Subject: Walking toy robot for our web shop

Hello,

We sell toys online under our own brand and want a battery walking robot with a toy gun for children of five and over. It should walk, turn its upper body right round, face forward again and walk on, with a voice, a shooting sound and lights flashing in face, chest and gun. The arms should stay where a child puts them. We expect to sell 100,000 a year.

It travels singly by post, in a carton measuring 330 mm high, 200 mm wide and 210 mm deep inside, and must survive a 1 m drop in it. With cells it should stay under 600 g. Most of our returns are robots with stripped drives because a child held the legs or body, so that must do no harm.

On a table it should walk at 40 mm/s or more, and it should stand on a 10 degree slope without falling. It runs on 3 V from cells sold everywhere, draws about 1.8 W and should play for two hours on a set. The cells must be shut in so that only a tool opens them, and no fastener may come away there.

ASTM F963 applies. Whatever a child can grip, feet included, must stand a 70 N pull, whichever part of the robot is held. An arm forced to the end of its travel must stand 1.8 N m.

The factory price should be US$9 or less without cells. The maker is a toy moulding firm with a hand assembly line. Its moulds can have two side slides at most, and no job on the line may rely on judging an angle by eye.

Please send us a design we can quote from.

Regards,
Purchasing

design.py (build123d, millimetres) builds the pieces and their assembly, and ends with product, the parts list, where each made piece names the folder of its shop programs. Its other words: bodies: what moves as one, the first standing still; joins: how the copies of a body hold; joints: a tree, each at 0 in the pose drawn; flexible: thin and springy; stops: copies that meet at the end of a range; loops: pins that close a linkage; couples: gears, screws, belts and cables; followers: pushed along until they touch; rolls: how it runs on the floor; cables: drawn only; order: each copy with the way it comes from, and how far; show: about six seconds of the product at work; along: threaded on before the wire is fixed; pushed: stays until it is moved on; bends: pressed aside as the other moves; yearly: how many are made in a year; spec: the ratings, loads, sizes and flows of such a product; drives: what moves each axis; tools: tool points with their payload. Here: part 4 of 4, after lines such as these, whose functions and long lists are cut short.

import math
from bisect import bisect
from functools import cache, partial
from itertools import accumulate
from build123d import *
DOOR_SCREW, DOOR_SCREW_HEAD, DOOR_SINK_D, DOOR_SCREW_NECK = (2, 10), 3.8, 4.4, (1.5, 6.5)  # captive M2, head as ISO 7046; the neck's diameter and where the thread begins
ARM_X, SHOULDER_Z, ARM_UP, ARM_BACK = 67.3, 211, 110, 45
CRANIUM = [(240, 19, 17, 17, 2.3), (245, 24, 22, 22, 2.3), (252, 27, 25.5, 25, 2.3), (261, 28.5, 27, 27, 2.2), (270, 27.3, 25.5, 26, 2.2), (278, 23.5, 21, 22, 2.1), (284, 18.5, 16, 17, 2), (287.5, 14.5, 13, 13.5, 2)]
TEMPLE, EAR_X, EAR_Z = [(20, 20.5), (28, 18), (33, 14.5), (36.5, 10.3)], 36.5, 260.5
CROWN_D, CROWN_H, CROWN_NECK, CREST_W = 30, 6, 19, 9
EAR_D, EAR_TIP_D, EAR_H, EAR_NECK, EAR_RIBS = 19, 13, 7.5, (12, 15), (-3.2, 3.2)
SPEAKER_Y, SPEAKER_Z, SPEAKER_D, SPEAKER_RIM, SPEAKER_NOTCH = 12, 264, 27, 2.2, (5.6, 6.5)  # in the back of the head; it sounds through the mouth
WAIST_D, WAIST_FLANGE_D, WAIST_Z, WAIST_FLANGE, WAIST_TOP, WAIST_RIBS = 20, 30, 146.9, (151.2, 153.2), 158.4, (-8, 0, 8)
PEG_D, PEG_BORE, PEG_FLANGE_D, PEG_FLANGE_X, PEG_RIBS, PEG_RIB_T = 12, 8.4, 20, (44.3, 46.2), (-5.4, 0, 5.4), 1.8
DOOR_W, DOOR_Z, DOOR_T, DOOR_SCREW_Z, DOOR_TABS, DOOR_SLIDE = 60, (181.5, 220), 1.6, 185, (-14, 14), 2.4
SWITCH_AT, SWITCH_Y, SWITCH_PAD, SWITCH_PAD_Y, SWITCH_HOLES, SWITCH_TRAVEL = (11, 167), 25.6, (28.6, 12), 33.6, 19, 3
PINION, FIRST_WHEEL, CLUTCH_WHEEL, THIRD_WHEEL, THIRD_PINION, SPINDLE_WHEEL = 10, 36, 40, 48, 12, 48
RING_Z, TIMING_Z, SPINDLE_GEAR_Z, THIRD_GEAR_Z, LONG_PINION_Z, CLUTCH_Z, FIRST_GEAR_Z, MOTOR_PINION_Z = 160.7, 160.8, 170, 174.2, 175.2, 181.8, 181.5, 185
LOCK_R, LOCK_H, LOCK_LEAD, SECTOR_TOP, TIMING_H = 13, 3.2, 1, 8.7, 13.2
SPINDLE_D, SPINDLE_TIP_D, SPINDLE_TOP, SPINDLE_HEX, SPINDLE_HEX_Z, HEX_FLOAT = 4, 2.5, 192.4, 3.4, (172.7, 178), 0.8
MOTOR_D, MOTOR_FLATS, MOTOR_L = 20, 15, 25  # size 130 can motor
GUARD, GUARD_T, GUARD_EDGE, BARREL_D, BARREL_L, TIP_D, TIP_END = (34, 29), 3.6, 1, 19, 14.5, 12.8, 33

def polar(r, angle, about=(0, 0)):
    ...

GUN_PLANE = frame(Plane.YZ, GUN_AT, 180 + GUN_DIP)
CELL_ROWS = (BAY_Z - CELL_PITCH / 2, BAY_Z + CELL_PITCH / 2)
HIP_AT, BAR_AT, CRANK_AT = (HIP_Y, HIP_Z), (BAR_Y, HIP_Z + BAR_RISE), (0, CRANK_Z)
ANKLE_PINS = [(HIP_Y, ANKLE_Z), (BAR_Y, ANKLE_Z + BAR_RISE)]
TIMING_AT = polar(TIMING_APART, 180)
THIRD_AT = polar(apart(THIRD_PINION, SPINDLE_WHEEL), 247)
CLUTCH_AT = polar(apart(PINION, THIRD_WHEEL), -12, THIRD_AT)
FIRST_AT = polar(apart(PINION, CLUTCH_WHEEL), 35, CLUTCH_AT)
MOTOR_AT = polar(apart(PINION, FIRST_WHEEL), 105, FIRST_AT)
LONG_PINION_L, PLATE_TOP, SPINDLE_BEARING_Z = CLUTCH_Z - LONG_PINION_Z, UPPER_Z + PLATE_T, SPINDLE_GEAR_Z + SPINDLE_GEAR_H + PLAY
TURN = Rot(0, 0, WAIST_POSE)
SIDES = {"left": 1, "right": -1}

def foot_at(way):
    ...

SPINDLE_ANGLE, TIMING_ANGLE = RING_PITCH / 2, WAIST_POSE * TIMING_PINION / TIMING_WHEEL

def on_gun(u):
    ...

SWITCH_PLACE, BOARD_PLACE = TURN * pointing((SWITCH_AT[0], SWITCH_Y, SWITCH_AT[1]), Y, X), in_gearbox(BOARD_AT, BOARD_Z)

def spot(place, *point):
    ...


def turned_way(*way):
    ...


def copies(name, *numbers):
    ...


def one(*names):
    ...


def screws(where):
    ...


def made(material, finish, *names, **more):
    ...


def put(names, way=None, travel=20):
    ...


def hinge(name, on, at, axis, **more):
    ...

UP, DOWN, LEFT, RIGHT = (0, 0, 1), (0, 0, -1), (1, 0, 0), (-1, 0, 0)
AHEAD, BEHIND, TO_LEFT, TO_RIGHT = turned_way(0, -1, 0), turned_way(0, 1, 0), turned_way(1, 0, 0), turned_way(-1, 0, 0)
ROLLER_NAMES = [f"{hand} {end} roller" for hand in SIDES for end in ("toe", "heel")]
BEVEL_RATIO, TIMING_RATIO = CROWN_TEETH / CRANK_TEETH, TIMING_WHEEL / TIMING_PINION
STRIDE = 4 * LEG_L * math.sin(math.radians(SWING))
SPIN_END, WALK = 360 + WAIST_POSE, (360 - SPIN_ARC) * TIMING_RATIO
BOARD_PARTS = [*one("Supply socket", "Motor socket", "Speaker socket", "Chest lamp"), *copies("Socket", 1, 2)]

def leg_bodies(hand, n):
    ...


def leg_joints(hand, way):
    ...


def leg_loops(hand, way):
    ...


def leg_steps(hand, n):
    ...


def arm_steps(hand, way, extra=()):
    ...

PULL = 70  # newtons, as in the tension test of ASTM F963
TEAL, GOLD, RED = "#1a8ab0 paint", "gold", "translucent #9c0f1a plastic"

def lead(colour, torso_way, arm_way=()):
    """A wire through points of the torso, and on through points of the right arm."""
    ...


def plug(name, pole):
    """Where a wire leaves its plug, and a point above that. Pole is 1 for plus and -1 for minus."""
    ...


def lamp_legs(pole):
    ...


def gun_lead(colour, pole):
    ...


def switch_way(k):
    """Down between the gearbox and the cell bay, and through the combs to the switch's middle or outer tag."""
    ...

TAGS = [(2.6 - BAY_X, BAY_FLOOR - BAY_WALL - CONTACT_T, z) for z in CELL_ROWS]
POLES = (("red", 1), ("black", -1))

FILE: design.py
CABLES = [
    lead("red", [TAGS[1], (-23.5, 17.2, CELL_ROWS[1]), (-20.5, 17.6, 209), *switch_way(0)]),
    lead("red", [*plug("supply", 1), (-24, 11.5, 217), (-18, 15.5, 215), (-17, 17.6, 209), *switch_way(1)]),
    lead("black", [TAGS[0], (-27, 16.8, 201), (-29, 16, 210), (-28, 14, 215), *plug("supply", -1)[::-1]]),
    *(lead(colour, [*plug("motor", pole), (-8, 8 + 3 * pole, 221), (7, 1.5 + 7 * pole, 224), (MOTOR_AT[0], MOTOR_AT[1] + 7.5 * pole, PLATE_TOP + MOTOR_L + 1.8)]) for colour, pole in POLES),
    *(lead(colour, [*plug("speaker", pole), (-1.5 - pole, 4, 221), (-pole, 2.5, 231), (-pole, 3, 242), (-pole, 11, 246), (-1.5 * pole, 16.8, 249), (-2 * pole, 16.8, 253), (-2 * pole, SPEAKER_Y + 3.6, SPEAKER_Z - 8.8)]) for colour, pole in POLES),
    *(lead(colour, [*plug("visor lamp", pole), (-7 - pole, -5, 221), (-pole, -1, 231), (-pole, -1, 243), (-pole, 2, 262), *lamp_legs(pole)]) for colour, pole in POLES),
    *(gun_lead(colour, pole) for colour, pole in POLES),
]

product = {
    "name": "Sonic HK-707A walking and turning toy robot",
    "yearly": 100000,
    "pieces": {
        **made("ABS", TEAL, "Torso front", "Torso back", "Battery door", "Head front", "Head back", "Left arm outer", "Left arm inner", "Right arm outer", "Right arm inner", "Leg left half", "Leg right half"),
        **made("ABS", GOLD, "Belt front", "Belt back", "Crown cap", "Ear", "Arm cap", "Gun left", "Gun right", "Knee plate", "Foot"),
        **made("PS", RED, "Visor", "Chest lens", "Gun tip"),
        **made("ABS", "black plastic", "Hip frame left", "Hip frame right", "Sole"),
        **made("ABS", "white plastic", "Gearbox base", "Gearbox cover"),
        **made("acetal (POM)", "white plastic", "First gear", "Clutch gear", "Long pinion", "Third gear", "Timing wheel", "Spindle gear", "Ring gear", "Crown gear", "Crank pinion", "Wheel", "Ratchet"),
        **made("acetal (POM)", "black plastic", "Leg lever"),
        **made("PA6", "white plastic", "Crank", "Detent"),
        **made("rubber", "black rubber", "Tyre", "Friction ring"),
        **made("brass C360", "brass", "Motor pinion"),
        **made("cold-heading steel C10C", "nickel", "Spindle", "Clutch shaft", "Timing pin", "Gear pin", "Ankle pin", "Axle"),
        **made("bolt steel 23MnB4", "nickel", "Crankshaft", "Hip rod", "Bar rod"),
        **made("steel DC01", "zinc steel", "Levelling bar"),
        **made("stainless spring steel 301", "stainless steel", "Pawl", flexible=True),
        **made("steel DC01", "nickel", "Cell contact", set=True),
        **made("steel DC01", "nickel", "Bridge contact"),
        **made("spring steel", "nickel", "Cell spring"),
        **made("spring steel", "steel", "Clutch spring", "Detent spring", "Toe spring"),
        **made("FR4", "green plastic", "Board"),
        "Motor": {"bought": "DC motor size 130, 3 V 0.5 A, 8000 rpm at 1 mN m, stall 2.1 A", "material": "steel", "finish": "zinc steel", "grams": 16},
        "Motor shaft": {"bought": "DC motor size 130, 3 V 0.5 A, 8000 rpm at 1 mN m, stall 2.1 A", "material": "steel", "finish": "steel", "grams": 0.8},
        "Switch": {"bought": "panel slide switch SPDT, 3 A", "material": "steel", "finish": "zinc steel", "grams": 1.5},
        "Switch knob": {"bought": "panel slide switch SPDT, 3 A", "material": "PA6", "finish": "black plastic", "grams": 0.2},
        "Speaker": {"bought": "speaker 27 mm, 8 ohm 0.25 W", "material": "ABS", "finish": "black plastic", "grams": 5},
        "Socket": {"bought": "JST PH 2-way connector B2B-PH-K with plug PHR-2, 2 A", "material": "PA6", "finish": "white plastic", "grams": 0.2},
        "Speaker socket": {"bought": "JST PH 3-way connector B3B-PH-K with plug PHR-3, 2 A", "material": "PA6", "finish": "white plastic", "grams": 0.3},
        "Supply socket": {"bought": "JST XH 2-way connector B2B-XH-A with plug XHP-2, 3 A", "material": "PA6", "finish": "white plastic", "grams": 0.4},
        "Motor socket": {"bought": "JST XH 3-way connector B3B-XH-A with plug XHP-3, 3 A", "material": "PA6", "finish": "white plastic", "grams": 0.5},
        "Lamp": {"bought": "LED 5", "finish": "red plastic"},
        "Chest lamp": {"bought": "LED 5 mm red, wide angle, with right-angle leads, 2 V 10 mA", "material": "acrylic", "finish": "red plastic", "grams": 0.3},
        "Cell": {"bought": "CELL AA"},
        "Screw": {"bought": "TAPPING 2.6x8"},
        "Small screw": {"bought": "TAPPING 2.2x6.5"},
        "Door screw": {"bought": "captive screw M2x10, countersunk, cross recess", "material": "steel", "finish": "nickel", "grams": 0.2,
                       "threads": [{"male": True, "d": DOOR_SCREW[0], "pitch": 0.4, "from": [0, 0, -DOOR_SCREW_NECK[1]], "to": [0, 0, -DOOR_SCREW[1]]}]},
        "Retaining washer": {"bought": "push-on retaining washer for M2 captive screws, nylon", "material": "PA6", "finish": "white plastic", "grams": 0.01, "flexible": True},
        "Insert": {"bought": "INSERT M2x4"},
    },
    "bodies": {
        "hips": one("Hip frame left", "Hip frame right", "Belt front", "Belt back", "Hip rod", "Bar rod", "Ring gear", "Detent", "Detent spring"),
        "waist": [*one("Torso front", "Torso back", "Battery door", "Bridge contact", "Switch", "Speaker", "Chest lens", "Head front", "Head back", "Visor", "Crown cap", "Gearbox base", "Gearbox cover", "Motor",
                       "Timing pin", "Board", "Lamp", "Door screw", "Retaining washer", "Insert"),
                  *(c for name in ("Cell", "Cell contact", "Cell spring", "Ear", "Gear pin", "Friction ring") for c in copies(name, 1, 2)), *BOARD_PARTS, *copies("Small screw", 5, 6, 7, 8),
                  *screws("gearbox"), *screws("head"), *screws("torso")],
        "motor": one("Motor shaft", "Motor pinion"),
        "first gear": one("First gear"),
        "clutch": one("Clutch shaft", "Clutch gear", "Long pinion", "Clutch spring"),
        "third gear": one("Third gear"),
        "timing wheel": one("Timing wheel"),
        "spindle gear": one("Spindle gear"),
        "spindle": one("Spindle", "Crown gear"),
        "crank": [*one("Crankshaft", "Crank pinion"), *copies("Crank", 1, 2)],
        "switch": one("Switch knob"),
        **leg_bodies("left", 1), **leg_bodies("right", 2),
        **{name: [f"Axle-{k}", f"Ratchet-{k}", *copies("Wheel", 2 * k - 1, 2 * k), *copies("Tyre", 2 * k - 1, 2 * k), *([f"Toe spring-{(k + 1) // 2}"] if k % 2 else [])] for k, name in enumerate(ROLLER_NAMES, 1)},
        "left shoulder": [*one("Left arm outer", "Left arm inner"), *copies("Arm cap", 1, 2), *screws("left arm")],
        "right shoulder": [*one("Right arm outer", "Right arm inner", "Gun left", "Gun right", "Gun tip"), *copies("Arm cap", 3, 4), "Lamp-2", *screws("right arm"), *screws("gun")],
    },
    "joins": [
        *([a, b, "press"] for a, b in (("Motor pinion-1", "Motor shaft-1"), ("Motor-1", "Gearbox cover-1"), ("Gear pin-1", "Gearbox base-1"), ("Gear pin-2", "Gearbox base-1"), ("Timing pin-1", "Gearbox base-1"),
                                       ("Long pinion-1", "Clutch shaft-1"), ("Crown gear-1", "Spindle-1"), ("Crank pinion-1", "Crankshaft-1"), ("Crank-1", "Crankshaft-1"), ("Crank-2", "Crankshaft-1"),
                                       ("Hip rod-1", "Hip frame left-1"), ("Bar rod-1", "Hip frame left-1"), ("Insert-1", "Torso back-1"), ("Retaining washer-1", "Door screw-1"))),
        *(join for k in range(1, 5) for join in ([f"Ratchet-{k}", f"Axle-{k}", "press"], [f"Ankle pin-{k}", f"Foot-{(k + 1) // 2}", "press"])),
        *(join for k in range(1, 9) for join in ([f"Wheel-{k}", f"Axle-{(k + 1) // 2}", "press"], [f"Tyre-{k}", f"Wheel-{k}", "press"])),
        ["Visor-1", "Head front-1", "glue"], ["Chest lens-1", "Torso front-1", "glue"], ["Speaker-1", "Head back-1", "glue"], ["Lamp-1", "Visor-1", "glue"],
        *([f"Arm cap-{k}", "Left arm outer-1" if k < 3 else "Right arm outer-1", "glue"] for k in range(1, 5)),
        ["Gun left-1", "Gun right-1", "glue"], ["Bridge contact-1", "Torso back-1", "glue"], ["Cell spring-1", "Cell contact-1", "solder"], ["Cell spring-2", "Bridge contact-1", "solder"],
        *([contact, "Torso back-1", "stake"] for contact in copies("Cell contact", 1, 2)),
        *([part, "Board-1", "solder"] for part in BOARD_PARTS),
    ],
    "joints": [
        hinge("waist", "hips", [0, 0, WAIST_FLANGE[0] - 2], UP),
        hinge("crank", "hips", [0, *CRANK_AT], LEFT),
        hinge("spindle", "hips", [0, 0, RING_Z], UP),
        hinge("spindle gear", "waist", [0, 0, SPINDLE_GEAR_Z + 2], UP),
        hinge("timing wheel", "waist", spot(TURN, *TIMING_AT, TIMING_Z + SECTOR_TOP), UP),
        hinge("third gear", "waist", spot(TURN, *THIRD_AT, THIRD_GEAR_Z + 3), UP),
        hinge("clutch", "waist", spot(TURN, *CLUTCH_AT, CLUTCH_Z), UP),
        hinge("first gear", "waist", spot(TURN, *FIRST_AT, FIRST_GEAR_Z + 3), UP),
        hinge("motor", "waist", spot(TURN, *MOTOR_AT, PLATE_TOP), UP),
        {"name": "switch", "type": "slide", "on": "waist", "moves": "switch", "at": spot(SWITCH_PLACE, 0, 0, 0), "axis": TO_LEFT, "range": [0, SWITCH_TRAVEL]},
        *leg_joints("left", 1), *leg_joints("right", -1),
        *(hinge(f"{hand} shoulder", "waist", spot(TURN, way * (PEG_FLANGE_X[1] + 3), 0, SHOULDER_Z), TO_RIGHT, range=[-ARM_BACK, ARM_UP], holds_by=[f"Friction ring-{(3 - way) // 2}", f"{hand.capitalize()} arm inner-1"]) for hand, way in SIDES.items()),
    ],
    "stops": [{"joint": f"{hand} shoulder", "at": at, "between": [f"{hand.capitalize()} arm inner-1", "Torso back-1"]} for hand in SIDES for at in (-ARM_BACK, ARM_UP)],
    # The hexagon ties the spindle gear, which turns in the torso, to the spindle, which turns in the hips: the crank gets what the waist doesn't take.
    "loops": [*leg_loops("left", 1), *leg_loops("right", -1),
              {"between": ["spindle gear", "spindle"], "at": [*polar(SPINDLE_HEX / 6, SPINDLE_ANGLE), SPINDLE_HEX_Z[1] - 2], "axis": list(UP)}],
    "couples": [
        {"follows": "crank", "drive": "spindle", "ratio": -BEVEL_RATIO, "between": ["Crank pinion-1", "Crown gear-1"]},
        {"follows": "timing wheel", "drive": "spindle gear", "ratio": -1 / TIMING_RATIO, "between": ["Timing wheel-1", "Spindle gear-1"]},
        {"follows": "third gear", "drive": "spindle gear", "ratio": -SPINDLE_WHEEL / THIRD_PINION, "between": ["Third gear-1", "Spindle gear-1"]},
        {"follows": "clutch", "drive": "third gear", "ratio": -THIRD_WHEEL / PINION, "between": ["Long pinion-1", "Third gear-1"]},
        {"follows": "first gear", "drive": "clutch", "ratio": -CLUTCH_WHEEL / PINION, "between": ["First gear-1", "Clutch gear-1"]},
        {"follows": "motor", "drive": "first gear", "ratio": -FIRST_WHEEL / PINION, "between": ["Motor pinion-1", "First gear-1"]},
    ],
    "followers": [{"joint": "waist", "between": ["Timing wheel-1", "Ring gear-1"], "pushed": True}],
    "bends": [[f"Pawl-{k}", f"Ratchet-{k}"] for k in range(1, 5)],
    "rolls": {"along": [0, -1, 0], "wheels": [[name, f"Tyre-{2 * k}"] for k, name in enumerate(ROLLER_NAMES, 1)]},
    # 1 mN m through 276:1 and four meshes; the clutch lets go at the peak. That leaves 0.085 N m for the crank in a walk, or 0.155 for the waist in a spin.
    "drives": [{"joint": "spindle gear", "by": ["Motor-1", "Motor shaft-1"], "rated": 0.18, "peak": 0.185, "speed": 174}],
    # It carries nothing but its gun.
    "tools": [{"on": "Gun tip-1", "at": spot(on_gun(TIP_END), 0, 0, 0), "payload_kg": 0}],
    "cables": CABLES,
    "order": [
        put("Gearbox base-1"), put(["Gear pin-1", "Gear pin-2", "Timing pin-1"], UP, 40), put("Ring gear-1", UP, 45),
        {"group": "spindle", "steps": [put("Spindle-1"), put("Crown gear-1", DOWN, 12)]}, put("@spindle", DOWN, 45),
        {"group": "crankshaft", "steps": [put("Crankshaft-1"), put("Crank pinion-1", LEFT, 35)]},
        # The left half of the frame lies with its tubes down, so the rods, the crankshaft, the spring and the detent stay in it.
        {"group": "left frame", "steps": [put("Hip frame left-1"), put(["Hip rod-1", "Bar rod-1"], RIGHT, 45), put("@crankshaft", RIGHT, 40), put("Detent spring-1", RIGHT, 30), put("Detent-1", RIGHT, 20)]},
        put("@left frame", LEFT, 75), put("Hip frame right-1", RIGHT, 45), put(screws("frame"), RIGHT, 45), put("Crank-1", LEFT, 15), put("Crank-2", RIGHT, 15),
        put("Timing wheel-1", UP, 35), put("Spindle gear-1", UP, 28), put("Third gear-1", UP, 22),
        {"group": "clutch", "steps": [put("Clutch shaft-1"), put("Clutch spring-1", DOWN, 22), put("Clutch gear-1", DOWN, 16), put("Long pinion-1", DOWN, 14)]}, put("@clutch", UP, 25),
        put("First gear-1", UP, 15), put("Gearbox cover-1", UP, 25), put(screws("gearbox"), UP, 20),
        {"group": "motor", "steps": [put(["Motor-1", "Motor shaft-1"]), put("Motor pinion-1", DOWN, 10)]}, put("@motor", UP, 22),
        {"group": "board", "steps": [put("Board-1"), put(BOARD_PARTS, UP, 6)]}, put("@board", UP, 28), put(copies("Small screw", 5, 6), UP, 28),
        # Each leg slides onto the standing rods from its side, the long hub first.
        leg_steps("left", 1), put("@left leg", LEFT, 45), leg_steps("right", 2), put("@right leg", RIGHT, 45),
        put("Belt front-1", (0, -1, 0), 35), put("Belt back-1", (0, 1, 0), 35), put(screws("belt"), (0, 1, 0), 35),
        {"group": "minus contact", "steps": [put("Cell contact-1"), put("Cell spring-1", TO_LEFT, 8)]},
        {"group": "bridge", "steps": [put("Bridge contact-1"), put("Cell spring-2", TO_RIGHT, 8)]},
        {"group": "back", "steps": [put("Torso back-1"), put("Insert-1", BEHIND, 14), put("@minus contact", BEHIND, 25), put("Cell contact-2", BEHIND, 25), put("@bridge", BEHIND, 25),
                                    put(["Switch-1", "Switch knob-1"], AHEAD, 55), put(copies("Small screw", 7, 8), AHEAD, 50)]},
        # From here the robot lies on its back in a nest, which also carries the head and the arms until the chest is screwed on.
        put("@back", BEHIND, 50),
        {"group": "visor", "steps": [put("Visor-1"), put("Lamp-1", BEHIND, 12)]},
        {"group": "nape", "steps": [put("Head back-1"), put("Speaker-1", AHEAD, 20)]},
        {"group": "head", "steps": [put("Head front-1"), put("@visor", BEHIND, 32), put(["Crown cap-1", "Ear-1", "Ear-2"], BEHIND, 20), put("@nape", BEHIND, 20), put(screws("head"), BEHIND, 32)]},
        put("@head", AHEAD, 45),
        arm_steps("left", 1), put("@left arm", AHEAD, 45),
        {"group": "gun", "steps": [put("Gun right-1"), put(["Gun tip-1", "Lamp-2"], TO_LEFT, 12), put("Gun left-1", TO_LEFT, 12), put(screws("gun"), TO_LEFT, 20)]},
        arm_steps("right", -1, [put("@gun", TO_LEFT, 25)]), put("@right arm", AHEAD, 45),
        {"group": "front", "steps": [put("Torso front-1"), put("Chest lens-1", BEHIND, 48)]}, put("@front", AHEAD, 50),
        put(screws("torso"), BEHIND, 60), put(copies("Cell", 1, 2), BEHIND, 20),
        put("Retaining washer-1", BEHIND, 8), {"put": ["Battery door-1"], "path": [[0, 0, 0.1 - DOOR_SLIDE], [8 * v for v in BEHIND]]}, put("Door screw-1", BEHIND, 12),
    ],
    "show": [
        {"move": {"switch": SWITCH_TRAVEL, "right shoulder": 60, "left shoulder": 20}, "seconds": 0.6},
        {"light": True, "seconds": 0.2},
        {"move": {"spindle gear": SPIN_END}, "seconds": 2, "steady": True},
        {"move": {"spindle gear": SPIN_END + WALK, "roll": round(STRIDE * WALK * BEVEL_RATIO / 360)}, "seconds": 4.2, "steady": True},
    ],
    # The mass is an estimate for a toy of this size with its cells. The loads are a child's pull on what stands out, on a foot, and on an arm at its stop.
    "spec": {"grams": 460, "volts": 3, "watts": 1.8, "size": [None, None, 294],
             "loads": [{"on": "Ear-1", "newtons": PULL, "way": TO_LEFT, "at": spot(TURN, EAR_X + EAR_H, 0, EAR_Z)},
                       {"on": "Crown cap-1", "newtons": PULL, "way": list(UP), "at": [0, 0, CRANIUM[-1][0] + CROWN_H]},
                       {"on": "Gun tip-1", "newtons": PULL, "way": turned_way(*GUN_PLANE.x_dir), "at": spot(on_gun(TIP_END), 0, 0, 0)},
                       {"on": "Foot-1", "newtons": PULL, "way": list(LEFT), "at": spot(foot_at(1), 0, *ANKLE_PINS[0])},
                       {"on": "Foot-2", "newtons": PULL, "way": [0, -1, 0], "at": spot(foot_at(-1), 0, *ANKLE_PINS[0])},
                       *({"joint": f"{hand} shoulder", "newton_metres": 1.8} for hand in SIDES)]},
}
